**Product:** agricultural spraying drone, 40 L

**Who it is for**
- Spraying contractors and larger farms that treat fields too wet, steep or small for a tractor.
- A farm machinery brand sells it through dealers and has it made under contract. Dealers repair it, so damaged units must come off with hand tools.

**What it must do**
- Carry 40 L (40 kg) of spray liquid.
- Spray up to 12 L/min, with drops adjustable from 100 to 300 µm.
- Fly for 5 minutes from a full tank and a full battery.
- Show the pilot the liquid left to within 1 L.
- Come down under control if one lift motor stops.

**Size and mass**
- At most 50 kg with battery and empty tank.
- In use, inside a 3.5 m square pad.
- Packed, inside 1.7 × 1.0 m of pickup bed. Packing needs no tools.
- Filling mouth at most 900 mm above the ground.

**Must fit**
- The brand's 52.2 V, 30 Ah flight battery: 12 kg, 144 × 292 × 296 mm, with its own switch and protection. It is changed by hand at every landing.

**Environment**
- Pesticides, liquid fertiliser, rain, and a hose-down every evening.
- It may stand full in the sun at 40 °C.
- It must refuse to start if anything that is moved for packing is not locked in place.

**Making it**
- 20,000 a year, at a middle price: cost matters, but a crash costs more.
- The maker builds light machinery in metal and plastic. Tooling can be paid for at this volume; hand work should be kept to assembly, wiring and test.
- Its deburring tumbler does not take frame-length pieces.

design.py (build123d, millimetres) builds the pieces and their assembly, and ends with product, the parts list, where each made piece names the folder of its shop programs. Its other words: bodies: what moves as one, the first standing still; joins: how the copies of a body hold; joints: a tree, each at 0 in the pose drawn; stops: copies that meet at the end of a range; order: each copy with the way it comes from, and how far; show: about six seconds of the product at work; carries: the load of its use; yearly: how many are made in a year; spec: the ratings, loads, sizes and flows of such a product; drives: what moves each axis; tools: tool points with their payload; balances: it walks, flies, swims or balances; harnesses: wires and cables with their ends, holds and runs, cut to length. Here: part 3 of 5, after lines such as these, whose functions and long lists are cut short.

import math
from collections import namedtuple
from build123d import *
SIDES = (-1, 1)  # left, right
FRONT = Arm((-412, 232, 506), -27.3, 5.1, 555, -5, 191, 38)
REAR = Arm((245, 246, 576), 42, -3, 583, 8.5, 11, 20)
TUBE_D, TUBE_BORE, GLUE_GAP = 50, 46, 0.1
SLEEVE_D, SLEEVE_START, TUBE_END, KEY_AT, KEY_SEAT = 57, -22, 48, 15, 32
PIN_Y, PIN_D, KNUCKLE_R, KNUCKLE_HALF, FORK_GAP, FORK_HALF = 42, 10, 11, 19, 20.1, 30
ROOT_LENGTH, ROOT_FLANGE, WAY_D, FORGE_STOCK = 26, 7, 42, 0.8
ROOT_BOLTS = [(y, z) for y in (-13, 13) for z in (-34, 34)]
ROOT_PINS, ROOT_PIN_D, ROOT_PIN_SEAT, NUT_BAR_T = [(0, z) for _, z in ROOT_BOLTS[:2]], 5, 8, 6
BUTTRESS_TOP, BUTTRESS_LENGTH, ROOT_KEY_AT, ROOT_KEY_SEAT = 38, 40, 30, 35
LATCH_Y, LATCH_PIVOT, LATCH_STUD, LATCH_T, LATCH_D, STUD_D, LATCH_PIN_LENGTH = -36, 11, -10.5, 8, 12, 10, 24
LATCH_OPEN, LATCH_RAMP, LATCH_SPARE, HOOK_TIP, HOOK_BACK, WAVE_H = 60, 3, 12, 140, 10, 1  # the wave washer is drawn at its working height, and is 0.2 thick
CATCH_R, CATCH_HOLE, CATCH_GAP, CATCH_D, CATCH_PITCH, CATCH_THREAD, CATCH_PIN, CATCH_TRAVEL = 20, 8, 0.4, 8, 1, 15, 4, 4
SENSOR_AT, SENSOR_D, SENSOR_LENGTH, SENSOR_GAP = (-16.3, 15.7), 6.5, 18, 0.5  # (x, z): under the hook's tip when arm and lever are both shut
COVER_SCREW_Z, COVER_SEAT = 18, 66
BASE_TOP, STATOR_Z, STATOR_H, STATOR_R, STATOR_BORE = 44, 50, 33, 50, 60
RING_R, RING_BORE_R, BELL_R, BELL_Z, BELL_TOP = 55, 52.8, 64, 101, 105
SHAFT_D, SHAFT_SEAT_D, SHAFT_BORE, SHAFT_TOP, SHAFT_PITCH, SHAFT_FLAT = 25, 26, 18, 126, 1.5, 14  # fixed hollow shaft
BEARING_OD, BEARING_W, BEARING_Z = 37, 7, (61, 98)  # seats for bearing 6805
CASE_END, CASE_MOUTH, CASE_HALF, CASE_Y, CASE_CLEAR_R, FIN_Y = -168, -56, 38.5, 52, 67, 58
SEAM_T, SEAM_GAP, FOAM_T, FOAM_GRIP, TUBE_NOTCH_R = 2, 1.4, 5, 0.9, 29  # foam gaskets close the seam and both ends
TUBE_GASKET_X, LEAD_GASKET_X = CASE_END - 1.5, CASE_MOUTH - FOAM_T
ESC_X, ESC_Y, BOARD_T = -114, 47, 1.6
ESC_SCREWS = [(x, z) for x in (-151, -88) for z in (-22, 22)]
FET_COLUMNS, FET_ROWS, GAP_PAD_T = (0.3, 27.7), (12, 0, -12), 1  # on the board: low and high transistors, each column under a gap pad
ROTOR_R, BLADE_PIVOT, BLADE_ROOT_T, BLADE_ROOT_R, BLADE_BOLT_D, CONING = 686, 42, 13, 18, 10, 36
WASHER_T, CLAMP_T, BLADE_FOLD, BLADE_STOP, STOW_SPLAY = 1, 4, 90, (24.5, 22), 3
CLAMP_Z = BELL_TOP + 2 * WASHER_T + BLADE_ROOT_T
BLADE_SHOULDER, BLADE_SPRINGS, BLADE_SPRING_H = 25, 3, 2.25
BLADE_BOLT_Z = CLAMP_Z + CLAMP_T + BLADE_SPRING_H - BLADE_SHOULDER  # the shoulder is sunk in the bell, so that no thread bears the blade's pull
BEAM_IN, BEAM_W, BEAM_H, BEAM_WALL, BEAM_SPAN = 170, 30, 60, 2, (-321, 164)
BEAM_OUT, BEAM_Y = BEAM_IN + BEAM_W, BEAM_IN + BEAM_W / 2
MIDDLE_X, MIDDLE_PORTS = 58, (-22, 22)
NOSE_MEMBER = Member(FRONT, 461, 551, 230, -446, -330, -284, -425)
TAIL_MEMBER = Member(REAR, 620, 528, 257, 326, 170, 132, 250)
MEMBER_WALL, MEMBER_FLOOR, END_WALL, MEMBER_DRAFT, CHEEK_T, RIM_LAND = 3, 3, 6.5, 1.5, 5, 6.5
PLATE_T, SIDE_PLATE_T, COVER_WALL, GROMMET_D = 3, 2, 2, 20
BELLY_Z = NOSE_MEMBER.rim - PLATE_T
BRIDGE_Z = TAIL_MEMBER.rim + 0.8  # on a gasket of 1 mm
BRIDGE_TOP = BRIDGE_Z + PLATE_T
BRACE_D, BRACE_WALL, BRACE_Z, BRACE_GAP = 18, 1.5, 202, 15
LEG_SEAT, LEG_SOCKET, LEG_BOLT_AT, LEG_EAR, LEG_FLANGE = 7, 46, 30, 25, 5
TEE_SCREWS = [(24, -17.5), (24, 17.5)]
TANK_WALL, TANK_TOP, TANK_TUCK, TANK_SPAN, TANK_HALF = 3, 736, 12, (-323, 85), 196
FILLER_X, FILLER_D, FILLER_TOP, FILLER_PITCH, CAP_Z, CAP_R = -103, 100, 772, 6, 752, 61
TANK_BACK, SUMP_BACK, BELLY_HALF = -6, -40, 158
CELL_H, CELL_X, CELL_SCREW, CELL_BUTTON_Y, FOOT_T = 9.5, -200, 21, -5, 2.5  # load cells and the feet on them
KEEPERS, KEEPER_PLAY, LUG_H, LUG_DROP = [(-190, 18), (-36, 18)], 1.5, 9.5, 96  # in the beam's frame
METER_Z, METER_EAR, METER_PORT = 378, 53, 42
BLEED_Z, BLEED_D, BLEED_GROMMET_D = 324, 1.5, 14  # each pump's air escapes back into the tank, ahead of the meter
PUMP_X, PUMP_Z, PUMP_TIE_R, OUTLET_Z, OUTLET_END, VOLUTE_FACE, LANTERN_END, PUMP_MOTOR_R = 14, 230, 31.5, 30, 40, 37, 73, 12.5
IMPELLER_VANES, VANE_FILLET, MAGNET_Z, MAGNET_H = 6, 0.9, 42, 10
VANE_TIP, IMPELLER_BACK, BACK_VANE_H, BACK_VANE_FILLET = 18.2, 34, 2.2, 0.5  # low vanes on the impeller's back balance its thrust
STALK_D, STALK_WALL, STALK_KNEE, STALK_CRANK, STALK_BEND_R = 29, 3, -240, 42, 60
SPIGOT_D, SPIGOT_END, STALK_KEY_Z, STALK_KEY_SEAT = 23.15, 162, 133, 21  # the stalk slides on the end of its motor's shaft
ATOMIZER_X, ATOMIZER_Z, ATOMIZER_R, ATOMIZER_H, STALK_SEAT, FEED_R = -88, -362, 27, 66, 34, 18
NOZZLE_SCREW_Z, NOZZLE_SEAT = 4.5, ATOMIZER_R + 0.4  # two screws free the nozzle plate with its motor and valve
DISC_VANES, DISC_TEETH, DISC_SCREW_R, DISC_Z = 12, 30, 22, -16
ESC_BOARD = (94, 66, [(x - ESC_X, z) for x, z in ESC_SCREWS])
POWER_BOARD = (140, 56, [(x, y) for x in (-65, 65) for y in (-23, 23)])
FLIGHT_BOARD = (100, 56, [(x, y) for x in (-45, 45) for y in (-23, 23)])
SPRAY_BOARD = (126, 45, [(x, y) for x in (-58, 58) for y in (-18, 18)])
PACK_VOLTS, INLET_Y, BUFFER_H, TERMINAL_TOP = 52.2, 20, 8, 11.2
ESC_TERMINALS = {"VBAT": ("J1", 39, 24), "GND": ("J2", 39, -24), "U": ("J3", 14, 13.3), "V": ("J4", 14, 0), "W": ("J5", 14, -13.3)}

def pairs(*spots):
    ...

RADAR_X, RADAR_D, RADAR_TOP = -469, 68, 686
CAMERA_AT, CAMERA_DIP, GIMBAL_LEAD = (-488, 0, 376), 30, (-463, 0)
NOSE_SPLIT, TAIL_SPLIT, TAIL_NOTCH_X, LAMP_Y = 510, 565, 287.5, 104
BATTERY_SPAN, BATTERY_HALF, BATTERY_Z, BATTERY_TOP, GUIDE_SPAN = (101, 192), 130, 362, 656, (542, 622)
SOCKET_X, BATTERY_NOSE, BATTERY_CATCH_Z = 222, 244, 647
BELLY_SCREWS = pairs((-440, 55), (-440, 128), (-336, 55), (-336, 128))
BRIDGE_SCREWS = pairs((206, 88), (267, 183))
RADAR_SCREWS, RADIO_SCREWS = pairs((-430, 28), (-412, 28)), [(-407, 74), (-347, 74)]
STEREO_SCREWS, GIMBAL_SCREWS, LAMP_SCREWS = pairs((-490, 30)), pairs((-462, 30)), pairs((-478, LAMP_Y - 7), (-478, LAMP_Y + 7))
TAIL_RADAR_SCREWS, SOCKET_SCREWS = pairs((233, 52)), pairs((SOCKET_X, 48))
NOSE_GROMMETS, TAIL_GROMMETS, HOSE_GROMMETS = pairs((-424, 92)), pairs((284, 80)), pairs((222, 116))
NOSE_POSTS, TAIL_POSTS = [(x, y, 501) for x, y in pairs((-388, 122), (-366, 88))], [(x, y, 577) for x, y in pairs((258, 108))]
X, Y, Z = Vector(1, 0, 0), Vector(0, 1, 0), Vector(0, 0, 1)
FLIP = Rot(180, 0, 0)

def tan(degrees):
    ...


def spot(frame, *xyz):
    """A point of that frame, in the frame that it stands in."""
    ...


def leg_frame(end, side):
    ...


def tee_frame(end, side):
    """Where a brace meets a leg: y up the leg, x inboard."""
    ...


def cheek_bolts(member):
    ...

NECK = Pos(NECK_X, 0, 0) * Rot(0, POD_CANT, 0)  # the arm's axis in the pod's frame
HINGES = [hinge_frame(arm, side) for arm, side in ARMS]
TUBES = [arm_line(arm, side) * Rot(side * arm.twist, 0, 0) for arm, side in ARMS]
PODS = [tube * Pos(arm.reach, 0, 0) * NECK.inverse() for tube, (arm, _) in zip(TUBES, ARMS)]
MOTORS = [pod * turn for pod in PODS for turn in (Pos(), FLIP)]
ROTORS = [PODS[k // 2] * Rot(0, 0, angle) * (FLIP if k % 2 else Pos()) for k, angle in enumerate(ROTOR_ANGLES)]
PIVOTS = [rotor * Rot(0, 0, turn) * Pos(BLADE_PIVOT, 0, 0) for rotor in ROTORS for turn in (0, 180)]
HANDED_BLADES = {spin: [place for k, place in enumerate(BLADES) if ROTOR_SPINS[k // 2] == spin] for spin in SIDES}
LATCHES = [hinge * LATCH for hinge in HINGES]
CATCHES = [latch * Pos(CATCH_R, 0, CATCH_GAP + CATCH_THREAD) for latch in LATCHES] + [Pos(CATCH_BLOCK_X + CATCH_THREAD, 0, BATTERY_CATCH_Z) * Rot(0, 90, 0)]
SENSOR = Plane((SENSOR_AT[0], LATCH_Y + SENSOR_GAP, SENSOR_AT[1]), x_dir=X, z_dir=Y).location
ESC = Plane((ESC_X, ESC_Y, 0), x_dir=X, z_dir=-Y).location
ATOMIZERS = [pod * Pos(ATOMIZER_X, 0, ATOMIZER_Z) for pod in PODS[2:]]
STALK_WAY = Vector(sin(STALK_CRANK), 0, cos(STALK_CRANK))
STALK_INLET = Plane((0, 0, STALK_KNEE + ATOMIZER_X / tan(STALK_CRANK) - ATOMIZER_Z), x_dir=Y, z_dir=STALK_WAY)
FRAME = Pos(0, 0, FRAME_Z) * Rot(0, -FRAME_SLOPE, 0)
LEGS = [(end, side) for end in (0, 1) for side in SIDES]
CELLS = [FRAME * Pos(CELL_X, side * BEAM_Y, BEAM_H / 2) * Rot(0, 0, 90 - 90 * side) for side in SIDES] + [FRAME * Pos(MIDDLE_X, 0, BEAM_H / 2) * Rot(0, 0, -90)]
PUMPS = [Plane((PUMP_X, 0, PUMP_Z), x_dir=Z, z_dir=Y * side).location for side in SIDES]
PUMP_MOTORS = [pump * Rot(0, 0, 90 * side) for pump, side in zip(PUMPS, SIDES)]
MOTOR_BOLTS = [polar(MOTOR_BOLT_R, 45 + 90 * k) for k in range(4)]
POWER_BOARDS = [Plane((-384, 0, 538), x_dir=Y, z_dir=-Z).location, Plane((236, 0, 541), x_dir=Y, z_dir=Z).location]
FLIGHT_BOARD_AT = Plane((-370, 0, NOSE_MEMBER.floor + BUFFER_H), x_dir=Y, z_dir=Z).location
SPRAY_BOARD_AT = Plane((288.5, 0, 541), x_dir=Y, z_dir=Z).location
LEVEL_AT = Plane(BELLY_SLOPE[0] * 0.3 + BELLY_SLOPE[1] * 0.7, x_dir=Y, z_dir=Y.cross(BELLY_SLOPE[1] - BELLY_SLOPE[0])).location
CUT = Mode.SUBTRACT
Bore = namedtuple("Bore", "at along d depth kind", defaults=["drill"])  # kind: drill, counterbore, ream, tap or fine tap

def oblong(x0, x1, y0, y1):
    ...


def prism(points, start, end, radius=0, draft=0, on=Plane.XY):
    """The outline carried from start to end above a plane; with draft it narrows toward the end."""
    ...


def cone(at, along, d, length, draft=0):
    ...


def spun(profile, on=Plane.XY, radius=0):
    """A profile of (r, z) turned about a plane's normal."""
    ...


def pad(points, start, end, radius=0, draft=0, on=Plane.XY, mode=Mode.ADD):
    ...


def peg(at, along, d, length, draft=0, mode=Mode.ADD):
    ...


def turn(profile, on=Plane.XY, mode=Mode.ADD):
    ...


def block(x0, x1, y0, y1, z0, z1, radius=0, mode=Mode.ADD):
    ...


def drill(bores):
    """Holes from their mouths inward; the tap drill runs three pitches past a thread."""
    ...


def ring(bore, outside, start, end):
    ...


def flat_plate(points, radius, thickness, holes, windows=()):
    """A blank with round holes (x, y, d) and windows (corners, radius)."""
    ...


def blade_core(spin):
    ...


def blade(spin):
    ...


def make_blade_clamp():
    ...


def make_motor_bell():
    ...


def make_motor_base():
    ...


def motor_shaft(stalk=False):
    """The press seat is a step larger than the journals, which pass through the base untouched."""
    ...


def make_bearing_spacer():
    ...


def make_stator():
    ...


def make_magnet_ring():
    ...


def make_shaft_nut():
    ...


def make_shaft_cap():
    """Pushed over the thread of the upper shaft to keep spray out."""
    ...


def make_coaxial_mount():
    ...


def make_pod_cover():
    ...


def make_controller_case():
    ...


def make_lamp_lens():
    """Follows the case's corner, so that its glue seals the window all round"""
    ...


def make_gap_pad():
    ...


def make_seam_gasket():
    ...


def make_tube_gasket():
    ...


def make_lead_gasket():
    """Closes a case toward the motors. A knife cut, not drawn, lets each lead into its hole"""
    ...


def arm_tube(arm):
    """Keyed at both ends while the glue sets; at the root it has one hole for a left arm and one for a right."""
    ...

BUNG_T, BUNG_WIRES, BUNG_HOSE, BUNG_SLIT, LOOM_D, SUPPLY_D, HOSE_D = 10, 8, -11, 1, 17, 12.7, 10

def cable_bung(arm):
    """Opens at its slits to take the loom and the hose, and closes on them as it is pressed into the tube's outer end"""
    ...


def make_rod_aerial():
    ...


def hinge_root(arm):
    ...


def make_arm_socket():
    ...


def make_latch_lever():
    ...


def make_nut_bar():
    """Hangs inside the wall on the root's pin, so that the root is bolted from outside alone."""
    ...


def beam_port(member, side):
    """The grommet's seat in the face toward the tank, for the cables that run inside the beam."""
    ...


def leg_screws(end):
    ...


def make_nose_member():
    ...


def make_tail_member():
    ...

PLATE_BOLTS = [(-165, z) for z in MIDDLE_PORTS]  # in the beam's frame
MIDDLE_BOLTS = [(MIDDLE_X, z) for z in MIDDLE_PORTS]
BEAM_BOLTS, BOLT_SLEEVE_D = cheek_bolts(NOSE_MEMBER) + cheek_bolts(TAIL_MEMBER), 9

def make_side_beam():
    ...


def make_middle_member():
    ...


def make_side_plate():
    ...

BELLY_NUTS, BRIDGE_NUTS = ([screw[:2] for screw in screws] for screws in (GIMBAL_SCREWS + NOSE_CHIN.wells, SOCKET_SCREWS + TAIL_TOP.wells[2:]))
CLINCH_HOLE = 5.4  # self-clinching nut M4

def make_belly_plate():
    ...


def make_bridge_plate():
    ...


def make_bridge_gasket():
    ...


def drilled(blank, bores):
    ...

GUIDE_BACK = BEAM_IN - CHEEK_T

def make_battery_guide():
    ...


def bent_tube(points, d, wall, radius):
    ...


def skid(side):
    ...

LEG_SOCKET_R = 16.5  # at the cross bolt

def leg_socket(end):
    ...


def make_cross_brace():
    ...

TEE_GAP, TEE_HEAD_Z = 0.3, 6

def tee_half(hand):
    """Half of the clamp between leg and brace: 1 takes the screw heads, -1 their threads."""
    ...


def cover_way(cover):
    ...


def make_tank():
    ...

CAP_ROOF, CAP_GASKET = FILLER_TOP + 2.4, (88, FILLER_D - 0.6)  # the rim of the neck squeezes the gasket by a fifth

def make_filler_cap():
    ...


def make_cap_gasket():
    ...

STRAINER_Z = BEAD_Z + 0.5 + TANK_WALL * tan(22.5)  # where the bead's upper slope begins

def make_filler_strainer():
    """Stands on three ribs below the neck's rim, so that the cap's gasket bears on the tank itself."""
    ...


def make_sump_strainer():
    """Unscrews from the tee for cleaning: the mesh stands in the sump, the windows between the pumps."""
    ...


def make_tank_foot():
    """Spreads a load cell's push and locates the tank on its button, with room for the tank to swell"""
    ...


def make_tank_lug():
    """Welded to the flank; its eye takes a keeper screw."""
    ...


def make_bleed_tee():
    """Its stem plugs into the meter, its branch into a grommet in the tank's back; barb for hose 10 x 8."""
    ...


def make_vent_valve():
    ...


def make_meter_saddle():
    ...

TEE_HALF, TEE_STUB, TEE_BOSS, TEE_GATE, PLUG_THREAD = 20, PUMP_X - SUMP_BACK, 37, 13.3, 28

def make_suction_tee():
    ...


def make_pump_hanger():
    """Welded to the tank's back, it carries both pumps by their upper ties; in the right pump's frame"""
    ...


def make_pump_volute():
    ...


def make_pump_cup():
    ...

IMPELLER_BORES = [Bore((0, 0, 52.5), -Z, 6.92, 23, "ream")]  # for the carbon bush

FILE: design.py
def impeller_moulding():
    with BuildPart() as part:
        turn([(3.1, 32), (18.5, 32), (18.5, IMPELLER_BACK), (5.7, IMPELLER_BACK, 1), (5.6, MAGNET_Z), (5.02, MAGNET_Z), (4.92, 52.5), (3.3, 52.5)])
        with PolarLocations(0, IMPELLER_VANES):
            pad(oblong(6.5, VANE_TIP, -0.9, 0.9), 32, 24, draft=1)
        fillet(part.edges().filter_by(GeomType.LINE).filter_by_position(Axis.Z, 32, 32).group_by(SortBy.LENGTH)[-1], VANE_FILLET)
        with PolarLocations(0, IMPELLER_VANES, 180 / IMPELLER_VANES):
            pad(oblong(7.5, VANE_TIP, -0.7, 0.7), IMPELLER_BACK, IMPELLER_BACK + BACK_VANE_H, draft=1)
        roots = part.edges().filter_by(GeomType.LINE).filter_by_position(Axis.Z, IMPELLER_BACK, IMPELLER_BACK)
        fillet(roots.group_by(SortBy.LENGTH)[-1], BACK_VANE_FILLET)
    return part.part


def make_impeller():
    return drilled(impeller_moulding(), IMPELLER_BORES)


SPINDLE = [(0, 30.2), (3.5, 30.2), (3.5, 31.8), (2, 31.8), (2, 52.8), (1.7, 52.8), (1.7, 57.9), (1.4, 58.2), (0, 58.2)]  # knurled tip


def make_pump_spindle():
    with BuildPart() as part:
        turn(SPINDLE)
    return part.part


CARRIER_R = 21.25  # the steel cup is the drive magnet's back iron, and keeps its field out of the aluminium lantern
CARRIER_OUT = [(CARRIER_R, MAGNET_Z), (CARRIER_R, 64), (6, 64), (6, 69)]
CARRIER_IN = [(19.02, MAGNET_Z), (19.02, MAGNET_Z + MAGNET_H), (18, MAGNET_Z + MAGNET_H), (18, 61.5)]
CARRIER_BORE = 4.98  # pressed on the motor's shaft


def make_magnet_carrier():
    with BuildPart() as part:
        turn(CARRIER_OUT + [(CARRIER_BORE / 2, CARRIER_OUT[-1][1]), (CARRIER_BORE / 2, CARRIER_IN[-1][1])] + CARRIER_IN[::-1])
    return part.part


LANTERN_EAR = 42


def make_pump_lantern():
    with BuildPart() as part:
        turn([(24.7, VOLUTE_FACE), (27, VOLUTE_FACE), (26.8, LANTERN_EAR + 1), (25.2, LANTERN_EAR + 3), (24.4, LANTERN_END, 2), (7, LANTERN_END),
              (7.2, LANTERN_END - 3),
              (21.9, LANTERN_END - 3, 1), (22.8, VOLUTE_FACE + 3), (24.55, VOLUTE_FACE + 3)])
        with PolarLocations(0, 4, 45):
            pad([(25, -6), (PUMP_TIE_R + 4.6, -5, 4), (PUMP_TIE_R + 4.6, 5, 4), (25, 6)], VOLUTE_FACE, LANTERN_EAR, draft=2)
            peg((PUMP_TIE_R, 0, VOLUTE_FACE), Z, 4.4, 5, -2, CUT)
        for side in SIDES:
            peg((side * PUMP_MOTOR_R, 0, LANTERN_END), -Z, 3.3, 3, -2, CUT)
    return part.part


def make_pump_motor():
    with BuildPart() as part:
        turn([(2.6, LANTERN_END - 2), (6.9, LANTERN_END - 2), (6.9, LANTERN_END), (25, LANTERN_END), (25, 118), (27, 118), (27, 134, 4), (0, 134),
              (0, 100), (2.6, 100)])
        block(20, 38, -11, 11, 108, 132, 2)
        for side in SIDES:
            peg((0, side * PUMP_MOTOR_R, LANTERN_END), Z, 3, 7, mode=CUT)
    return part.part


def make_pump_shaft():
    with BuildPart() as part:
        peg((0, 0, 62), Z, 5, 37.9)
    return part.part


# ---------------------------------------------------------------- spray stalks and atomizers
STALK_POINTS = [Vector(0, 0, -SHAFT_TOP), Vector(0, 0, STALK_KNEE), Vector(ATOMIZER_X, 0, ATOMIZER_Z) + STALK_INLET.origin + STALK_WAY * STALK_SEAT]
STALK_BORES = [Bore(STALK_POINTS[0], -Z, SPIGOT_D + 0.05, SPIGOT_END - SHAFT_TOP + 2, "ream"), Bore((0, STALK_D / 2, -STALK_KEY_Z), -Y, 4.1, STALK_D + 2)]
# The sleeve, in its motor's frame: a collar (r, end) for the key screws, and a swelling grip (r, z) that stiffens the tube where the spigot ends
STALK_COLLAR, STALK_GRIP, STALK_SLEEVE_BORE = (STALK_KEY_SEAT, 140), [(15.8, 150), (18, 175), (15.8, 200)], STALK_D + 2 * GLUE_GAP
COLLAR_BORES = [Bore((0, side * STALK_KEY_SEAT, STALK_KEY_Z), -Y * side, 4, 9, "tap") for side in SIDES]


def make_spray_stalk():
    return drilled(bent_tube(STALK_POINTS, STALK_D, STALK_WALL, STALK_BEND_R), STALK_BORES)


def make_stalk_sleeve():
    bore, (collar, shoulder), (neck, _, end) = STALK_SLEEVE_BORE / 2, STALK_COLLAR, STALK_GRIP
    with BuildPart() as part:
        with BuildSketch(Plane.XZ):
            with BuildLine():
                ThreePointArc(*STALK_GRIP)
                Polyline(end, (bore, end[1]), (bore, SHAFT_TOP), (collar, SHAFT_TOP), (collar, shoulder), (neck[0], shoulder), neck)
            make_face()
        revolve(axis=Axis.Z)
        drill(COLLAR_BORES)
    return part.part


def atomizer_cores():
    r, seat = ATOMIZER_R - 2.2, STALK_D / 2 + GLUE_GAP
    return [spun([(0, -50), (r, -50), (r, 0), (r - 1.2, ATOMIZER_H - 2.8, 10), (0, ATOMIZER_H - 2.2)], Plane.XY.rotated((0, 0, 180))),
            spun([(0, 10), (11.2, 10), (11.5, STALK_SEAT - 1), (seat, STALK_SEAT), (seat, 160), (0, 160)], STALK_INLET)]


def atomizer_shell(side):
    """One half of the housing; its end faces lean for the draft."""
    lean = Y * (side * tan(0.6))
    with BuildPart() as part:
        turn([(0, 0), (ATOMIZER_R, 0), (ATOMIZER_R, 8), (ATOMIZER_R - 1.2, ATOMIZER_H - 0.6, 12), (0, ATOMIZER_H)], Plane.XY.rotated((0, 0, 180)))
        add(spun(oblong(0, STALK_D / 2 + 2.6, 12, 57), STALK_INLET).split(Plane(STALK_INLET.offset(56).origin, z_dir=-STALK_WAY - lean)))
        peg((0, side * NOZZLE_SEAT, NOZZLE_SCREW_Z), -Y * side, 6.4, 1.5, -10)
        peg((0, side * NOZZLE_SEAT, NOZZLE_SCREW_Z), -Y * side, 3.2, 4, 1, CUT)
        for core in atomizer_cores():
            add(core, mode=CUT)
        split(bisect_by=Plane((0, 0, 0), z_dir=Y * side))
        split(bisect_by=Plane((0, 0, 0), z_dir=Z - lean))
    return part.part


NOZZLE_T, SPINNER_SCREW_R = 3, 8
NOZZLE_BORES = [Bore((0, side * (ATOMIZER_R - 2.3), NOZZLE_SCREW_Z), -Y * side, 2.3, 10) for side in SIDES]


def nozzle_moulding():
    r = ATOMIZER_R
    with BuildPart() as part:
        turn([(4.6, -NOZZLE_T), (r, -NOZZLE_T), (r, 0), (r - 2.3, 0), (r - 2.4, 2.5), (r - 3.6, 2.5), (r - 3.7, 0), (4.5, 0)])
        peg((FEED_R, 0, 0), -Z, 7.1, NOZZLE_T, mode=CUT)
        for side in SIDES:
            peg((0, side * SPINNER_SCREW_R, 0), -Z, 3.3, NOZZLE_T, -1, CUT)
            add(prism(oblong(-3, 3, side * 16, side * r), 0, 8, draft=1) & cone((0, 0, 0), Z, 2 * r - 4.5, 8, 1.1))
    return part.part


def make_nozzle_plate():
    return drilled(nozzle_moulding(), NOZZLE_BORES)


def make_drip_valve():
    with BuildPart() as part:
        turn([(2.5, -8), (3.5, -8), (3.5, 0), (5, 0), (5, 16), (2.5, 16)])
    return part.part


def make_atomizer_motor():
    with BuildPart() as part:
        turn([(2.6, 0), (12, 0), (12, 30, 2), (0, 30), (0, 20), (2.6, 20)])
        for side in SIDES:
            peg((0, side * SPINNER_SCREW_R, 0), Z, 3, 7, mode=CUT)
    return part.part


SPRING_D, SPRING_WIRE, SPRING_FIT, DISC_NUT_H = 9, 0.8, 6, 7
SPRING_Z = DISC_Z - 2 - SPRING_FIT

def make_atomizer_shaft():
    with BuildPart() as part:
        turn([(0, 19.9), (2.5, 19.9), (2.5, -5), (4, -5), (4, -7), (2.5, -7), (2.5, DISC_Z - 1.5), (2, DISC_Z - 1.5), (2, -37), (0, -37)])
        block(2, 4, -3, 3, DISC_Z - 2, -7, mode=CUT)  # driving flat
    return part.part


def make_vane_disc():
    with BuildPart() as part:
        turn([(0, DISC_Z), (34, DISC_Z), (33.9, DISC_Z + 1.8), (5, DISC_Z + 1.8), (4.7, -7), (0, -7)])
        with PolarLocations(0, DISC_VANES):
            pad(oblong(12, 33.5, -0.65, 0.65), DISC_Z + 1.8, DISC_Z + 6, draft=1.5)
        for side in SIDES:
            peg((0, side * DISC_SCREW_R, DISC_Z), Z, 5.4, 6.4, 1.5)
            peg((0, side * DISC_SCREW_R, DISC_Z), Z, 1.75, 5.3, 0.5, CUT)
        add(cone((0, 0, DISC_Z), Z, 5.05, 10, -0.6) - prism(oblong(2.02, 4, -3, 3), DISC_Z, 0, draft=0.6), mode=CUT)
    return part.part


def make_outer_disc():
    with BuildPart() as part:
        turn([(2.6, DISC_Z - 2), (42, DISC_Z - 2), (42, DISC_Z), (2.6, DISC_Z)])
        with PolarLocations(0, DISC_TEETH):
            pad(oblong(37, 40.5, -0.9, 0.9), DISC_Z, DISC_Z + 6, draft=1.5)
        for side in SIDES:
            peg((0, side * DISC_SCREW_R, DISC_Z), -Z, 2.5, 2, -1, CUT)
    return part.part


DISC_NUT_BORES = [Bore((0, 0, 0), -Z, 4, DISC_NUT_H + 2, "tap")]


def disc_nut_moulding():
    return spun([(0, 0), (5, 0), (5.1, 4), (7.15, 4), (7.2, 0), (3.8, -DISC_NUT_H), (0, -DISC_NUT_H)]) - cone((0, 0, 0), -Z, 3, DISC_NUT_H, -0.5)


def make_disc_nut():
    return drilled(disc_nut_moulding(), DISC_NUT_BORES)


# ---------------------------------------------------------------- boards, battery and sensors
def bare_board(board, hole=3.2, terminals=()):
    length, width, screws = board
    holes = [(x, y, hole) for x, y in screws] + [(x, y, 5.3) for row in terminals for _, x, y in row.values()]
    return flat_plate(oblong(-length / 2, length / 2, -width / 2, width / 2), 0, BOARD_T, holes)


def make_battery():
    (x0, x1), seat, rib = BATTERY_SPAN, GUIDE_SPAN[1], TAIL_MEMBER.cheek
    with BuildPart() as part:
        block(x0 + 2, x1 - 2, -BATTERY_HALF + 2, BATTERY_HALF - 2, BATTERY_Z + 4, seat + 10, 7)
        block(x0, x1, -BATTERY_HALF, BATTERY_HALF, BATTERY_Z, BATTERY_Z + 24, 5)  # bumper
        block(x0 - 1, x1 + 2, -146, 146, seat, BATTERY_TOP, 4)  # head
        block(x1 - 10, BATTERY_NOSE, -55, 55, seat + 10, BATTERY_TOP - 1, 4)
        pad([(BATTERY_NOSE - 5, seat + 9), (BATTERY_NOSE + 1, seat + 9), (BATTERY_NOSE + 1, seat + 22)], -5, 5, on=Plane.XZ, mode=CUT)  # lifts the catch
        peg((BATTERY_NOSE, 0, BATTERY_CATCH_Z), -X, CATCH_PIN + 1, CATCH_TRAVEL + 1, mode=CUT)
        block(SOCKET_X - 9, SOCKET_X + 9, -30, 30, 602, seat + 14, 2)  # plug
        for side in SIDES:
            block(rib - 10, rib + 10, side * 120, side * BATTERY_HALF, 500, seat + 2)  # rail and rib for the guide
            block(rib - 5, rib + 5, side * 120, side * 142, 510, seat + 2)
            block(rib + 14 + side * 12, rib + 14 + side * 38, -62, 62, seat + 8, BATTERY_TOP + 10, 6, CUT)  # hand holds
        block(rib - 6, rib + 34, -56, 56, seat + 8, BATTERY_TOP - 12, mode=CUT)
        peg((rib + 14, -100, BATTERY_TOP), Z, 16, 1.5)  # power button
    return part.part


SOCKET_BOTTOM, SOCKET_HALF = 594, 38


def make_battery_socket():
    with BuildPart() as part:
        pad(oblong(-20, 20, -56, 56), BRIDGE_TOP, BRIDGE_TOP + 3, 5)
        pad(oblong(-15, 15, -SOCKET_HALF, SOCKET_HALF), SOCKET_BOTTOM, BRIDGE_TOP, 3)
        block(-9.1, 9.1, -30.1, 30.1, 601, 640, mode=CUT)
        drill([Bore((0, y, BRIDGE_TOP), Z, 4.5, 4) for _, y in SOCKET_SCREWS])
    return part.part


def make_nose_radar():
    deck, r = NOSE_MEMBER.floor, RADAR_D / 2
    with BuildPart() as part:
        turn([(0, deck), (r - 1, deck), (r - 1, 596), (r, 598), (r, 612), (r - 1, 613), (r - 0.2, 615), (r - 0.8, RADAR_TOP, 7), (0, RADAR_TOP)])
        pad(oblong(0, 64, -35, 35), deck, deck + 3, 6)
        drill([Bore((x - RADAR_X, y, deck), Z, 4.5, 4) for x, y in RADAR_SCREWS])
    return part.part


def make_tail_radar():
    x, floor = TAIL_RADAR_SCREWS[0][0], TAIL_MEMBER.floor
    with BuildPart() as part:
        block(x - 22, x + 22, -42, 42, 456, 468, 4)
        block(x - 16, x + 26, -40, 40, 460, 508, 6)
        block(x - 20, x + 14, -24, 24, 486, floor - 1)
        pad(oblong(x - 20, x + 16, -60, 60), floor - 3, floor, 6)
        drill([Bore((x, y, floor), -Z, 4.5, 4) for x, y in TAIL_RADAR_SCREWS])
    return part.part


def make_stereo_camera():
    floor = NOSE_MEMBER.rim
    with BuildPart() as part:
        pad(oblong(-48, 48, NOSE_SPLIT - 12, NOSE_SPLIT + 12), -540, -500, 10, on=Plane.YZ)
        pad([(-497, floor), (-483, floor), (-483, NOSE_SPLIT + 8), (-510, NOSE_SPLIT + 8), (-510, NOSE_SPLIT - 14)], -36, 36, on=Plane.XZ)
        for side in SIDES:
            peg((-540, side * 35, NOSE_SPLIT), X, 16, 3, 30, CUT)
        for x, y in STEREO_SCREWS:
            peg((x, y, floor), Z, 4, 9, mode=CUT)
    return part.part


def make_spotlight():
    x, floor = LAMP_SCREWS[0][0], NOSE_MEMBER.rim
    with BuildPart() as part:
        turn([(0, -526), (14, -524), (15, -527), (18, -527), (18, -496), (12, -470), (0, -470)], Plane((0, 0, NOSE_SPLIT), x_dir=Y, z_dir=X))
        pad(oblong(x - 6, x + 6, -12, 12), floor, NOSE_SPLIT, 3)
        for side in SIDES:
            peg((x, side * 7, floor), Z, 4, 9, mode=CUT)
    return part.part


def make_camera_yoke():
    x, _, z = CAMERA_AT
    with BuildPart() as part:
        pad(oblong(-482, -455, -37, 37), BELLY_Z - 3, BELLY_Z, 4)
        pad([(-482, BELLY_Z - 1), (-468, BELLY_Z - 1), (-468, z + 36), (-490, z + 36)], -22, 22, on=Plane.XZ)
        pad([(-490, z + 44), (-468, z + 44), (x + 13, z - 13, 10), (x - 15, z - 13, 10)], -31, 31, on=Plane.XZ)
        block(x - 40, x + 40, -20.1, 20.1, z - 40, z + 35, mode=CUT)
        peg((x, -26.1, z), Y, 8.1, 52.2, mode=CUT)
        drill([Bore((*screw, BELLY_Z), -Z, 4.5, 4) for screw in GIMBAL_SCREWS])
    return part.part


def make_tilt_camera():
    with BuildPart() as part:
        block(-22, 22, -20, 20, -17, 17, 5)
        peg((-22, 0, 0), -X, 24, 6, 8)
        peg((-28, 0, 0), X, 17, 2, 30, CUT)
        peg((0, -26, 0), Y, 8, 52)
    return part.part


def make_gnss_aerial():
    with BuildPart() as part:
        turn([(0, -12), (6, -12), (6, 0), (23, 0), (23, 33), (18, 40), (17.5, 63, 5), (0, 63)])
    return part.part


def make_radio():
    (x0, y), (x1, _), deck = *RADIO_SCREWS, NOSE_MEMBER.floor
    with BuildPart() as part:
        pad(oblong(x0 - 5, x1 + 5, y - 7, y + 7), deck, deck + 3, 3)
        pad(oblong(x0 + 7, x1 - 7, y - 16, y + 16), deck, deck + 14, 3)
        drill([Bore((x, y, deck), Z, 4.5, 4) for x, y in RADIO_SCREWS])
    return part.part


def make_load_cell():
    with BuildPart() as part:
        pad(oblong(-27, 27, -11, 11), 0, 3, 4)
        pad(oblong(-15, 15, -11, 11), 3, CELL_H - 3, 3)
        peg((0, CELL_BUTTON_Y, CELL_H - 3), Z, 11, 3)
        drill([Bore((side * CELL_SCREW, 0, 0), Z, d, depth) for side in SIDES for d, depth in ((4.5, 4), (7.5, 0.5))])
    return part.part


def make_flow_meter():
    """In the saddle's frame: x up, z away from the tank."""
    with BuildPart() as part:
        block(-33, 33, -45, 45, 3, 32, 4)
        pad(oblong(-8, 8, -METER_EAR - 7, METER_EAR + 7), 14, 17, 4)
        for side in SIDES:
            peg((-METER_PORT, side * OUTLET_Z, PUMP_X - TANK_BACK), X, 15, 2 * METER_PORT)
            peg((-METER_PORT, side * OUTLET_Z, PUMP_X - TANK_BACK), X, 8, 2 * METER_PORT, mode=CUT)
            peg((0, side * METER_EAR, 14), Z, 4, 3, mode=CUT)
    return part.part


LEVEL_SOCKET = 11


def make_level_sensor():
    with BuildPart() as part:
        turn([(0, -12), (7.25, -8), (7.25, 2), (11, 2), (11, 5), (8, 6), (8, LEVEL_SOCKET, 2), (0, LEVEL_SOCKET)])
    return part.part


# ---------------------------------------------------------------- standard parts
CAP_HEAD = {4: 7, 5: 8.5, 6: 10}
BUTTON_HEAD = {3: 5.7, 4: 7.6, 5: 9.5, 6: 10.5}
LOCK_NUT = {5: (8, 4.7, 6.2), 6: (10, 5.2, 7), 8: (13, 6.8, 9.2)}


def headed(profile, key, depth):
    """A screw of that profile, with a hexagon socket."""
    with BuildPart() as part:
        turn(profile)
        with BuildSketch(Plane.XY.offset(profile[-1][1])):
            RegularPolygon(key / 2, 6, major_radius=False)
        extrude(amount=-depth, mode=CUT)
    return part.part


def shank(d, length):
    return [(0, -length), (0.4 * d, -length), (d / 2, 0.1 * d - length), (d / 2, 0)]


def cap_screw(d, length):
    r = CAP_HEAD[d] / 2
    return headed(shank(d, length) + [(r, 0), (r, 0.9 * d), (0.9 * r, d), (0, d)], d - 1, 0.55 * d)


def button_screw(d, length):
    r, high = BUTTON_HEAD[d] / 2, 0.55 * d
    return headed(shank(d, length) + [(r, 0), (r, 0.15 * high), (0.9 * r, 0.4 * high), (0.48 * r, high), (0, high)], 0.62 * d, 0.6 * high)


def tapping_screw(d, length):
    r, high = 0.95 * d, 0.83 * d
    return headed([(0, -length), (0.1 * d, -length), (d / 2, 0.8 * d - length), (d / 2, 0), (r, 0), (r, 0.58 * high), (0.65 * r, high), (0, high)],
                  0.65 * d, 0.5 * high)


def shoulder_screw(d, shoulder, thread, length):
    """ISO 7379; the shoulder stands on z = 0."""
    r, top = 0.8 * d, shoulder + 0.7 * d
    return headed(shank(thread, length) + [(d / 2 - 0.01, 0), (d / 2 - 0.01, shoulder), (r, shoulder), (r, top - 0.6), (r - 0.6, top), (0, top)],
                  d / 2, 0.42 * d)


def hexagon(d, flats, high, crown=0):
    with BuildPart() as part:
        with BuildSketch():
            RegularPolygon(flats / 2, 6, major_radius=False)
        extrude(amount=high)
        if crown:
            peg((0, 0, high), Z, 0.94 * flats, crown - high, 20)
        peg((0, 0, 0), Z, d, max(high, crown), mode=CUT)
    return part.part


def lock_nut(d):
    return hexagon(d, *LOCK_NUT[d])


def make_wing_nut():
    with BuildPart() as part:
        peg((0, 0, 0), Z, 8, 5.2, 8.7)
        for side in SIDES:
            pad([(side * 3, 1.8), (side * 10, 9.2), (side * 6.8, 10.4), (side * 2.6, 5)], -0.8, 0.8, on=Plane.XZ)
        peg((0, 0, 0), Z, 4, 11, mode=CUT)
    return part.part


def revolved(profile):
    with BuildPart() as part:
        turn(profile)
    return part.part


def make_bearing_outer():
    """With its two seals, which lie below the faces."""
    r, w = BEARING_OD / 2, BEARING_W
    return revolved([(14.6, 0.3), (16.8, 0.3), (16.8, 0), (r, 0), (r, w), (16.8, w), (16.8, w - 0.3), (14.6, w - 0.3)])


def make_blade_spring():
    rise = BLADE_SPRING_H / BLADE_SPRINGS
    inner = [(5.1, rise - 0.5), (5.1, rise + 0.5), (9.8, 2 * rise), (5.1, 3 * rise - 0.5), (5.1, 3 * rise)]
    return revolved([(10, 0)] + inner + [(10, 2 * rise + 0.5), (10, 2 * rise - 0.5), (5.3, rise), (10, 0.5)])


def make_clinch_nut():
    return revolved([(2, -0.9), (CLINCH_HOLE / 2, -0.9), (CLINCH_HOLE / 2, 0), (3.95, 0), (3.95, 2), (2, 2)])


def make_rivet_nut():
    """Drawn without the bulge that setting raises behind the wall"""
    return revolved([(2, -10), (3, -10), (3, 0), (3.45, 0), (3.45, 0.5), (2.4, 0.5), (2.4, -5.5), (2, -5.5)])


def make_hinge_bush():
    return revolved([(5.03, -9), (6, -9), (6, 0), (9, 0), (9, 1), (5.03, 1)])


def dowel(d, length, bore=0, depth=0):
    """A pin that stands on z = 0, with a hole in that end."""
    hole = [(0, depth), (bore / 2, depth)] if bore else []
    return revolved(hole + [(bore / 2, 0), (d / 2 - 0.5, 0), (d / 2, 0.5), (d / 2, length - 0.8), (d / 2 - 0.5, length), (0, length)])


def make_catch_body():
    with BuildPart() as part:
        add(hexagon(CATCH_PIN, 10, 5))
        peg((0, 0, 0), -Z, CATCH_D, CATCH_THREAD)
        peg((0, 0, 5), -Z, CATCH_PIN + 0.06, CATCH_THREAD + 5, mode=CUT)
    return part.part


def make_catch_pin():
    return revolved(shank(CATCH_PIN, CATCH_THREAD + CATCH_TRAVEL)[:3] + [(CATCH_PIN / 2, 5), (5.5, 5), (5.5, 11, 4), (9, 15, 2), (9, 19, 2), (5, 22, 6), (0, 22)])


def make_board_buffer():
    return revolved(shank(3, 6) + [(4, 0), (4, BUFFER_H), (1.5, BUFFER_H), (1.5, BUFFER_H - 4), (0, BUFFER_H - 4)])


def clip_eye(d):
    return d / 2 + 6.5, 0, d / 2 + 1


def cable_clip(d):
    x, _, z = clip_eye(d)
    with BuildPart() as part:
        pad(oblong(-5, x, -5, 5), 0, 2)
        peg((x, -5, z), Y, d + 1.9, 10)
        peg((x, -5, z), Y, d, 10, mode=CUT)
        peg((0, 0, 0), Z, 4.3, 2, mode=CUT)
    return part.part


TIE_MOUNT_H = 4.5


def make_tie_mount():
    with BuildPart() as part:
        pad(oblong(-9.5, 9.5, -9.5, 9.5), 0, 1.4, 2)
        pad(oblong(-5, 5, -6, 6), 1.4, TIE_MOUNT_H)
        block(-3, 3, -6, 6, 1.4, 3.3, mode=CUT)
    return part.part


def grommet(bore):
    r, low = GROMMET_D / 2, -MEMBER_FLOOR
    return revolved([(bore / 2, 2, 0.8), (r + 1.5, 2, 0.8), (r + 1.5, 0), (r, 0), (r, low), (r + 1.5, low), (r + 1.5, low - 2, 0.8), (bore / 2, low - 2, 0.8)])


def make_bleed_grommet():
    """A top hat with a barbed nose; the tee's branch spreads it in its hole."""
    r, low = BLEED_GROMMET_D / 2, -TANK_WALL
    return revolved([(4, 2, 0.8), (r + 1.5, 2, 0.8), (r + 1.5, 0), (r, 0), (r, low), (r + 0.6, low - 0.3), (r - 1, low - 4), (4, low - 4)])


# ---------------------------------------------------------------- places
def facing(at, out):
    """The place of a screw or nut that bears on a face at that point; out leaves the face."""
    return Plane(Vector(at), z_dir=out).location


def on_each(frames, *places):
    return [frame * place for frame in frames for place in places]


def at_level(spots, z, out=Z):
    return [facing((x, y, z), out) for x, y in spots]


def in_wells(cover):
    out = cover_way(cover)
    return [facing(Vector(well) + out * COVER_WALL, out) for well in cover.wells]


def across(spots, y, out=1, frame=Pos()):
    """Places on both sides of the aircraft for points (x, z)."""
    return [frame * facing((x, side * y, z), Y * (side * out)) for side in SIDES for x, z in spots]


LEG_FRAMES, TEES = [leg_frame(*leg) for leg in LEGS], [tee_frame(*leg) for leg in LEGS]
BEAM_PORTS = [beam_port(member, side) for member in (NOSE_MEMBER, TAIL_MEMBER) for side in SIDES]
SADDLE = Plane((TANK_BACK, 0, METER_Z), x_dir=Z, z_dir=X).location
FILLER = Pos(FILLER_X, 0, 0)
CELL_SCREWS = [(side * CELL_SCREW, 0) for side in SIDES]
CLIPS = [Plane(post, x_dir=eye, z_dir=up).location for posts, eye, up in ((NOSE_POSTS[:2], -X, -Z), (TAIL_POSTS, -X, Z), (NOSE_POSTS[2:], X, -Z))
         for post in posts]
TIE_MOUNTS = [FRAME * Pos(x, side * BEAM_Y, up * BEAM_H / 2) * Rot(90 - 90 * up, 0, 0) for x, up in ((84, -1), (-262, 1)) for side in SIDES]
BUNGS = on_each(PODS, NECK * Plane((TUBE_END - BUNG_T, 0, 0), x_dir=Z, z_dir=X).location)
BOARDS = [(POWER_BOARDS[0], POWER_BOARD), (POWER_BOARDS[1], POWER_BOARD), (SPRAY_BOARD_AT, SPRAY_BOARD)]
BUFFERS = [FLIGHT_BOARD_AT * Pos(x, y, -BUFFER_H) for x, y in FLIGHT_BOARD[2]]
LUGS = [Plane(spot(FRAME, x, side * BELLY_HALF, z), x_dir=Z, z_dir=Y * side).location for side in SIDES for x, z in KEEPERS]
LEAD_GASKETS = [Plane((LEAD_GASKET_X + FOAM_T * (side < 0), 0, 0), x_dir=Y * side, z_dir=X * side).location for side in SIDES[::-1]]
STALK_MOTORS = (5, 7)

if __name__ == "__main__":
    def put(piece, places):
        return [place * piece for place in places]

    assembly = Compound(children=[
        make_nose_member(),  # Nose member-1
        make_tail_member(),  # Tail member-1
        *put(make_side_beam(), [FRAME * Pos(0, side * BEAM_Y) for side in SIDES]),  # Side beam
        FRAME * Pos(MIDDLE_X, 0) * make_middle_member(),  # Middle member-1
        *put(make_side_plate(), [FRAME * Pos(0, y) * Rot(90, 0, 0) for y in (-BEAM_OUT, BEAM_OUT + SIDE_PLATE_T)]),  # Side plate
        *put(make_battery_guide(), [Pos(TAIL_MEMBER.cheek, side * GUIDE_BACK) * Rot(0, 0, 90 - 90 * side) for side in SIDES]),  # Battery guide
        Pos(0, 0, BELLY_Z) * make_belly_plate(),  # Belly plate-1
        Pos(0, 0, BRIDGE_Z) * make_bridge_plate(),  # Bridge plate-1
        Pos(0, 0, TAIL_MEMBER.rim) * make_bridge_gasket(),  # Bridge gasket-1
        *put(make_clinch_nut(), at_level(BELLY_NUTS, NOSE_MEMBER.rim) + at_level(BRIDGE_NUTS, BRIDGE_Z, -Z)),  # Clinch nut
        *put(make_rivet_nut(), on_each(CELLS[:2], *at_level(CELL_SCREWS, 0))),  # Rivet nut
        *put(ring(6.4, BOLT_SLEEVE_D, -BEAM_W, 0), across(BEAM_BOLTS, BEAM_OUT) + across(PLATE_BOLTS + MIDDLE_BOLTS, BEAM_OUT, 1, FRAME)),  # Bolt sleeve
        *put(button_screw(6, 45), across(BEAM_BOLTS, BEAM_OUT)),  # Beam bolt
        *put(lock_nut(6), across(cheek_bolts(NOSE_MEMBER), GUIDE_BACK, -1) + across(cheek_bolts(TAIL_MEMBER), GUIDE_BACK - 3, -1)),  # Beam nut
        *put(button_screw(6, 45), across(MIDDLE_BOLTS, BEAM_OUT + SIDE_PLATE_T, 1, FRAME)),  # Middle bolt
        *put(button_screw(6, 40), across(PLATE_BOLTS, BEAM_OUT + SIDE_PLATE_T, 1, FRAME)),  # Plate bolt
        *put(lock_nut(6), across(PLATE_BOLTS, BEAM_IN, -1, FRAME)),  # Plate nut
        *put(ring(6, BOLT_SLEEVE_D, -BEAM_W, 0), across(KEEPERS, BEAM_OUT, 1, FRAME)),  # Keeper sleeve
        *put(button_screw(6, 40), across(KEEPERS, BEAM_OUT + SIDE_PLATE_T, 1, FRAME)),  # Keeper screw
        *put(button_screw(5, 12), at_level(BELLY_SCREWS, BELLY_Z, -Z)),  # Belly screw
        *put(button_screw(5, 12), at_level(BRIDGE_SCREWS, BRIDGE_TOP)),  # Bridge screw
        *put(grommet(14), at_level(NOSE_GROMMETS, NOSE_MEMBER.floor) + at_level(TAIL_GROMMETS, TAIL_MEMBER.floor, -Z) + [LEVEL_AT]),  # Grommet
        *put(grommet(15), [port.location for port in BEAM_PORTS]),  # Beam grommet
        *put(grommet(HOSE_D), at_level(HOSE_GROMMETS, TAIL_MEMBER.floor, -Z)),  # Hose bush
        *put(cable_clip(LOOM_D), CLIPS[:4]),  # Loom clip
        *put(cable_clip(SUPPLY_D), CLIPS[4:]),  # Cable clip
        *put(button_screw(4, 10), on_each(CLIPS, Pos(0, 0, 2))),  # Clip screw
        *put(make_tie_mount(), TIE_MOUNTS),  # Tie mount

        skid(-1),  # Left skid-1
        skid(1),  # Right skid-1
        *put(leg_socket(0), LEG_FRAMES[:2]),  # Front leg socket
        *put(leg_socket(1), LEG_FRAMES[2:]),  # Rear leg socket
        *put(cap_screw(5, 16), [facing(p - Z * LEG_FLANGE, -Z) for end in (0, 1) for p in leg_screws(end)]),  # Leg screw
        *put(lock_nut(5), [Pos(p + Z * PLATE_T) for end in (0, 1) for p in leg_screws(end)]),  # Leg nut
        *put(cap_screw(5, 40), on_each(LEG_FRAMES, facing((LEG_SOCKET_R + 0.06, 0, LEG_BOLT_AT), X))),  # Skid bolt
        *put(lock_nut(5), on_each(LEG_FRAMES, facing((-LEG_SOCKET_R - 0.06, 0, LEG_BOLT_AT), -X))),  # Skid nut
        *put(make_cross_brace(), [facing((tee.position.X, 0, BRACE_Z), Y) for tee in TEES[::2]]),  # Cross brace
        *put(tee_half(1), TEES),  # Tee cap
        *put(tee_half(-1), on_each(TEES, FLIP)),  # Tee body
        *put(tapping_screw(3.5, 16), on_each(TEES, *at_level(TEE_SCREWS, TEE_HEAD_Z))),  # Tee screw

        *put(hinge_root(FRONT), HINGES[:2]),  # Front hinge root
        *put(hinge_root(REAR), HINGES[2:]),  # Rear hinge root
        *put(cap_screw(6, 25), on_each(HINGES, *(facing((ROOT_FLANGE - ROOT_LENGTH, y, z), X) for y, z in ROOT_BOLTS))),  # Root bolt
        *put(ring(3, ROOT_PIN_D, 0, 20), on_each(HINGES, *(facing((ROOT_PIN_SEAT - ROOT_LENGTH, y, z), -X) for y, z in ROOT_PINS))),  # Root pin
        *put(make_nut_bar(), on_each(HINGES, *(Plane((-ROOT_LENGTH - END_WALL, y, z), x_dir=Y, z_dir=-X).location for y, z in ROOT_PINS))),  # Nut bar
        *put(revolved(oblong(0, SENSOR_D / 2, 0, SENSOR_LENGTH)), on_each(HINGES, SENSOR)),  # Arm sensor
        *put(dowel(STUD_D, LATCH_PIN_LENGTH), on_each(HINGES, facing((LATCH_STUD, LATCH_Y - LATCH_T - WAVE_H, 0), Y))),  # Latch stud
        *put(make_arm_socket(), HINGES),  # Arm socket
        *put(make_hinge_bush(), on_each(HINGES, *(facing((0, PIN_Y, side * KNUCKLE_HALF), Z * side) for side in SIDES))),  # Hinge bush
        *put(shoulder_screw(PIN_D, 2 * FORK_HALF, 8, 13), on_each(HINGES, Pos(0, PIN_Y, -FORK_HALF))),  # Hinge pin
        *put(lock_nut(8), on_each(HINGES, facing((0, PIN_Y, -FORK_HALF), -Z))),  # Hinge nut
        *put(make_latch_lever(), LATCHES),  # Latch lever
        *put(dowel(LATCH_D, LATCH_PIN_LENGTH, 6, 12), on_each(LATCHES, Pos(0, 0, LATCH_T + WAVE_H) * FLIP)),  # Latch pivot
        *put(ring(12.8, 15.6, 0, WAVE_H), on_each(LATCHES, Pos(0, 0, LATCH_T))),  # Latch spring
        *put(ring(6.4, 18, 0, 1.6), on_each(LATCHES, Pos(0, 0, LATCH_T + WAVE_H))),  # Latch washer
        *put(button_screw(6, 10), on_each(LATCHES, Pos(0, 0, LATCH_T + WAVE_H + 1.6))),  # Latch screw
        *put(make_catch_body(), CATCHES),  # Catch body
        *put(make_catch_pin(), CATCHES),  # Catch pin
        *put(hexagon(CATCH_D, 13, 4), on_each(LATCHES, Pos(CATCH_R, 0, LATCH_T))),  # Catch nut
        *put(arm_tube(FRONT), TUBES[:2]),  # Front arm tube
        *put(arm_tube(REAR), TUBES[2:]),  # Rear arm tube
        *put(button_screw(4, 12), on_each(HINGES, Pos(ROOT_KEY_AT, 0, ROOT_KEY_SEAT))),  # Tube screw
        *put(cable_bung(FRONT), BUNGS[:2]),  # Cable bung
        *put(cable_bung(REAR), BUNGS[2:]),  # Hose bung

        *put(make_coaxial_mount(), PODS),  # Coaxial mount
        *put(button_screw(4, 10), on_each(PODS, *(NECK * facing((KEY_AT, 0, side * KEY_SEAT), Z * side) for side in SIDES))),  # Key screw
        *put(bare_board(ESC_BOARD, 4.3, [ESC_TERMINALS]), on_each(MOTORS, ESC)),  # Controller board
        *put(make_gap_pad(), on_each(MOTORS, *(ESC * Pos(x, 0) * FLIP for x in FET_COLUMNS))),  # Gap pad
        *put(make_seam_gasket(), on_each(MOTORS, Plane.XZ.offset(-SEAM_T / 2).location)),  # Seam gasket
        *put(make_tube_gasket(), on_each(PODS, Plane.YZ.offset(TUBE_GASKET_X).location)),  # Tube gasket
        *put(make_lead_gasket(), on_each(PODS, *LEAD_GASKETS)),  # Lead gasket
        *put(make_controller_case(), MOTORS),  # Controller case
        *put(make_lamp_lens(), MOTORS[:4]),  # Red lens
        *put(make_lamp_lens(), MOTORS[4:]),  # Green lens
        *put(button_screw(4, 16), on_each(MOTORS, *(facing((x, CASE_Y, z), Y) for x, z in ESC_SCREWS))),  # Case screw
        *put(make_pod_cover(), MOTORS),  # Pod cover
        *put(button_screw(4, 10), on_each(MOTORS, *(facing((0, COVER_SEAT + COVER_WALL, up * COVER_SCREW_Z), Y) for up in SIDES))),  # Pod screw
        *put(make_motor_base(), MOTORS),  # Motor base
        *put(button_screw(5, 12), on_each(MOTORS, *at_level(MOTOR_BOLTS, BASE_TOP))),  # Base screw
        *put(motor_shaft(), [place for m, place in enumerate(MOTORS) if m not in STALK_MOTORS]),  # Motor shaft
        *put(motor_shaft(stalk=True), [MOTORS[m] for m in STALK_MOTORS]),  # Stalk shaft
        *put(make_stator(), MOTORS),  # Stator
        *put(make_magnet_ring(), ROTORS),  # Magnet ring
        *put(make_motor_bell(), ROTORS),  # Motor bell
        *put(ring(SHAFT_D, 28.8, 0, BEARING_W), on_each(MOTORS, *(Pos(0, 0, z) for z in BEARING_Z))),  # Bearing inner
        *put(make_bearing_outer(), on_each(MOTORS, *(Pos(0, 0, z) for z in BEARING_Z))),  # Bearing outer
        *put(make_bearing_spacer(), MOTORS),  # Bearing spacer
        *put(make_shaft_nut(), MOTORS),  # Shaft nut
        *put(make_shaft_cap(), MOTORS[::2]),  # Shaft cap
        *put(make_rod_aerial(), MOTORS[1:4:2]),  # Rod aerial
        *put(blade(1), HANDED_BLADES[1]),  # Blade CCW
        *put(blade(-1), HANDED_BLADES[-1]),  # Blade CW
        *put(blade_core(1), HANDED_BLADES[1]),  # Blade core CCW
        *put(blade_core(-1), HANDED_BLADES[-1]),  # Blade core CW
        *put(ring(BLADE_BOLT_D + 0.2, 32, 0, WASHER_T), on_each(PIVOTS, Pos(0, 0, BELL_TOP), Pos(0, 0, CLAMP_Z - WASHER_T))),  # Blade washer
        *put(make_blade_clamp(), on_each(ROTORS, Pos(0, 0, CLAMP_Z))),  # Blade clamp
        *put(make_blade_spring(), on_each(PIVOTS, Pos(0, 0, CLAMP_Z + CLAMP_T))),  # Blade spring

        *put(shoulder_screw(BLADE_BOLT_D, BLADE_SHOULDER, 8, 13), on_each(PIVOTS, Pos(0, 0, BLADE_BOLT_Z))),  # Blade bolt

        *put(make_spray_stalk(), PODS[2:]),  # Spray stalk
        *put(make_stalk_sleeve(), [MOTORS[m] for m in STALK_MOTORS]),  # Stalk sleeve
        *put(button_screw(4, 12), on_each(PODS[2:], *across([(0, -STALK_KEY_Z)], STALK_KEY_SEAT))),  # Stalk screw
        *put(atomizer_shell(-1), ATOMIZERS),  # Left atomizer shell
        *put(atomizer_shell(1), ATOMIZERS),  # Right atomizer shell
        *put(make_nozzle_plate(), ATOMIZERS),  # Nozzle plate
        *put(tapping_screw(2.9, 9.5), on_each(ATOMIZERS, *across([(0, NOZZLE_SCREW_Z)], NOZZLE_SEAT))),  # Nozzle screw
        *put(make_drip_valve(), on_each(ATOMIZERS, Pos(FEED_R, 0))),  # Drip valve
        *put(make_atomizer_motor(), ATOMIZERS),  # Atomizer motor
        *put(make_atomizer_shaft(), ATOMIZERS),  # Atomizer shaft
        *put(button_screw(3, 8), on_each(ATOMIZERS, *at_level(pairs((0, SPINNER_SCREW_R)), -NOZZLE_T, -Z))),  # Atomizer screw
        *put(make_vane_disc(), ATOMIZERS),  # Vane disc
        *put(make_outer_disc(), ATOMIZERS),  # Outer disc
        *put(tapping_screw(2.2, 6.5), on_each(ATOMIZERS, *at_level(pairs((0, DISC_SCREW_R)), DISC_Z - 2, -Z))),  # Disc screw
        *put(ring(SPRING_D - 2 * SPRING_WIRE, SPRING_D, 0, SPRING_FIT), on_each(ATOMIZERS, Pos(0, 0, SPRING_Z))),  # Disc spring
        *put(make_disc_nut(), on_each(ATOMIZERS, Pos(0, 0, SPRING_Z))),  # Disc nut
        *put(make_wing_nut(), on_each(ATOMIZERS, facing((0, 0, SPRING_Z - DISC_NUT_H), -Z))),  # Wing nut

        make_tank(),  # Tank-1
        FILLER * make_filler_cap(),  # Filler cap-1
        FILLER * Pos(0, 0, CAP_ROOF - 3) * make_cap_gasket(),  # Cap gasket-1
        FILLER * Pos(0, 0, CAP_ROOF + 11.5) * make_vent_valve(),  # Vent valve-1
        FILLER * Pos(0, 0, STRAINER_Z) * make_filler_strainer(),  # Filler strainer-1
        LEVEL_AT * make_level_sensor(),  # Level sensor-1
        *put(make_load_cell(), CELLS),  # Load cell
        *put(button_screw(4, 16), on_each(CELLS[:2], *at_level(CELL_SCREWS, 3))),  # Side cell screw
        *put(button_screw(4, 8), on_each(CELLS[2:], *at_level(CELL_SCREWS, 3))),  # Middle cell screw
        *put(make_tank_foot(), on_each(CELLS, Pos(0, CELL_BUTTON_Y, CELL_H))),  # Tank foot
        *put(make_tank_lug(), LUGS),  # Tank lug
        *put(make_bleed_tee(), [Pos(PUMP_X, side * OUTLET_Z, BLEED_Z) for side in SIDES]),  # Bleed tee
        *put(make_bleed_grommet(), [facing((TANK_BACK, side * OUTLET_Z, BLEED_Z), X) for side in SIDES]),  # Bleed grommet
        SADDLE * make_meter_saddle(),  # Meter saddle-1
        SADDLE * make_flow_meter(),  # Flow meter-1
        *put(tapping_screw(3.5, 13), on_each([SADDLE], *at_level(pairs((0, METER_EAR)), 17))),  # Meter screw
        Pos(PUMP_X, 0, PUMP_Z) * make_suction_tee(),  # Suction tee-1
        facing((PUMP_X + TEE_BOSS, 0, PUMP_Z), X) * make_sump_strainer(),  # Sump strainer-1
        PUMPS[1] * make_pump_hanger(),  # Pump hanger-1
        *put(make_pump_volute(), PUMPS),  # Pump volute
        *put(Torus(10, 1), on_each(PUMPS, Pos(0, 0, TEE_HALF - 1.3))),  # Inlet seal
        *put(Torus(21.75, 0.75), on_each(PUMPS, Pos(0, 0, VOLUTE_FACE - 0.575))),  # Volute seal
        *put(make_pump_cup(), PUMPS),  # Pump cup
        *put(make_pump_spindle(), PUMPS),  # Pump spindle
        *put(make_impeller(), PUMPS),  # Impeller
        *put(ring(4.05, 7, 31.9, 52.6), PUMPS),  # Impeller bush
        *put(ring(10, 22, MAGNET_Z, MAGNET_Z + MAGNET_H), PUMPS),  # Impeller magnet
        *put(ring(29, 38, MAGNET_Z, MAGNET_Z + MAGNET_H), PUMPS),  # Drive magnet
        *put(make_magnet_carrier(), PUMPS),  # Magnet carrier
        *put(make_pump_lantern(), PUMPS),  # Pump lantern
        *put(make_pump_motor(), PUMP_MOTORS),  # Pump motor
        *put(make_pump_shaft(), PUMPS),  # Pump shaft
        *put(button_screw(3, 8), on_each(PUMPS, *(facing((side * PUMP_MOTOR_R, 0, LANTERN_END - 3), -Z) for side in SIDES))),  # Lantern screw
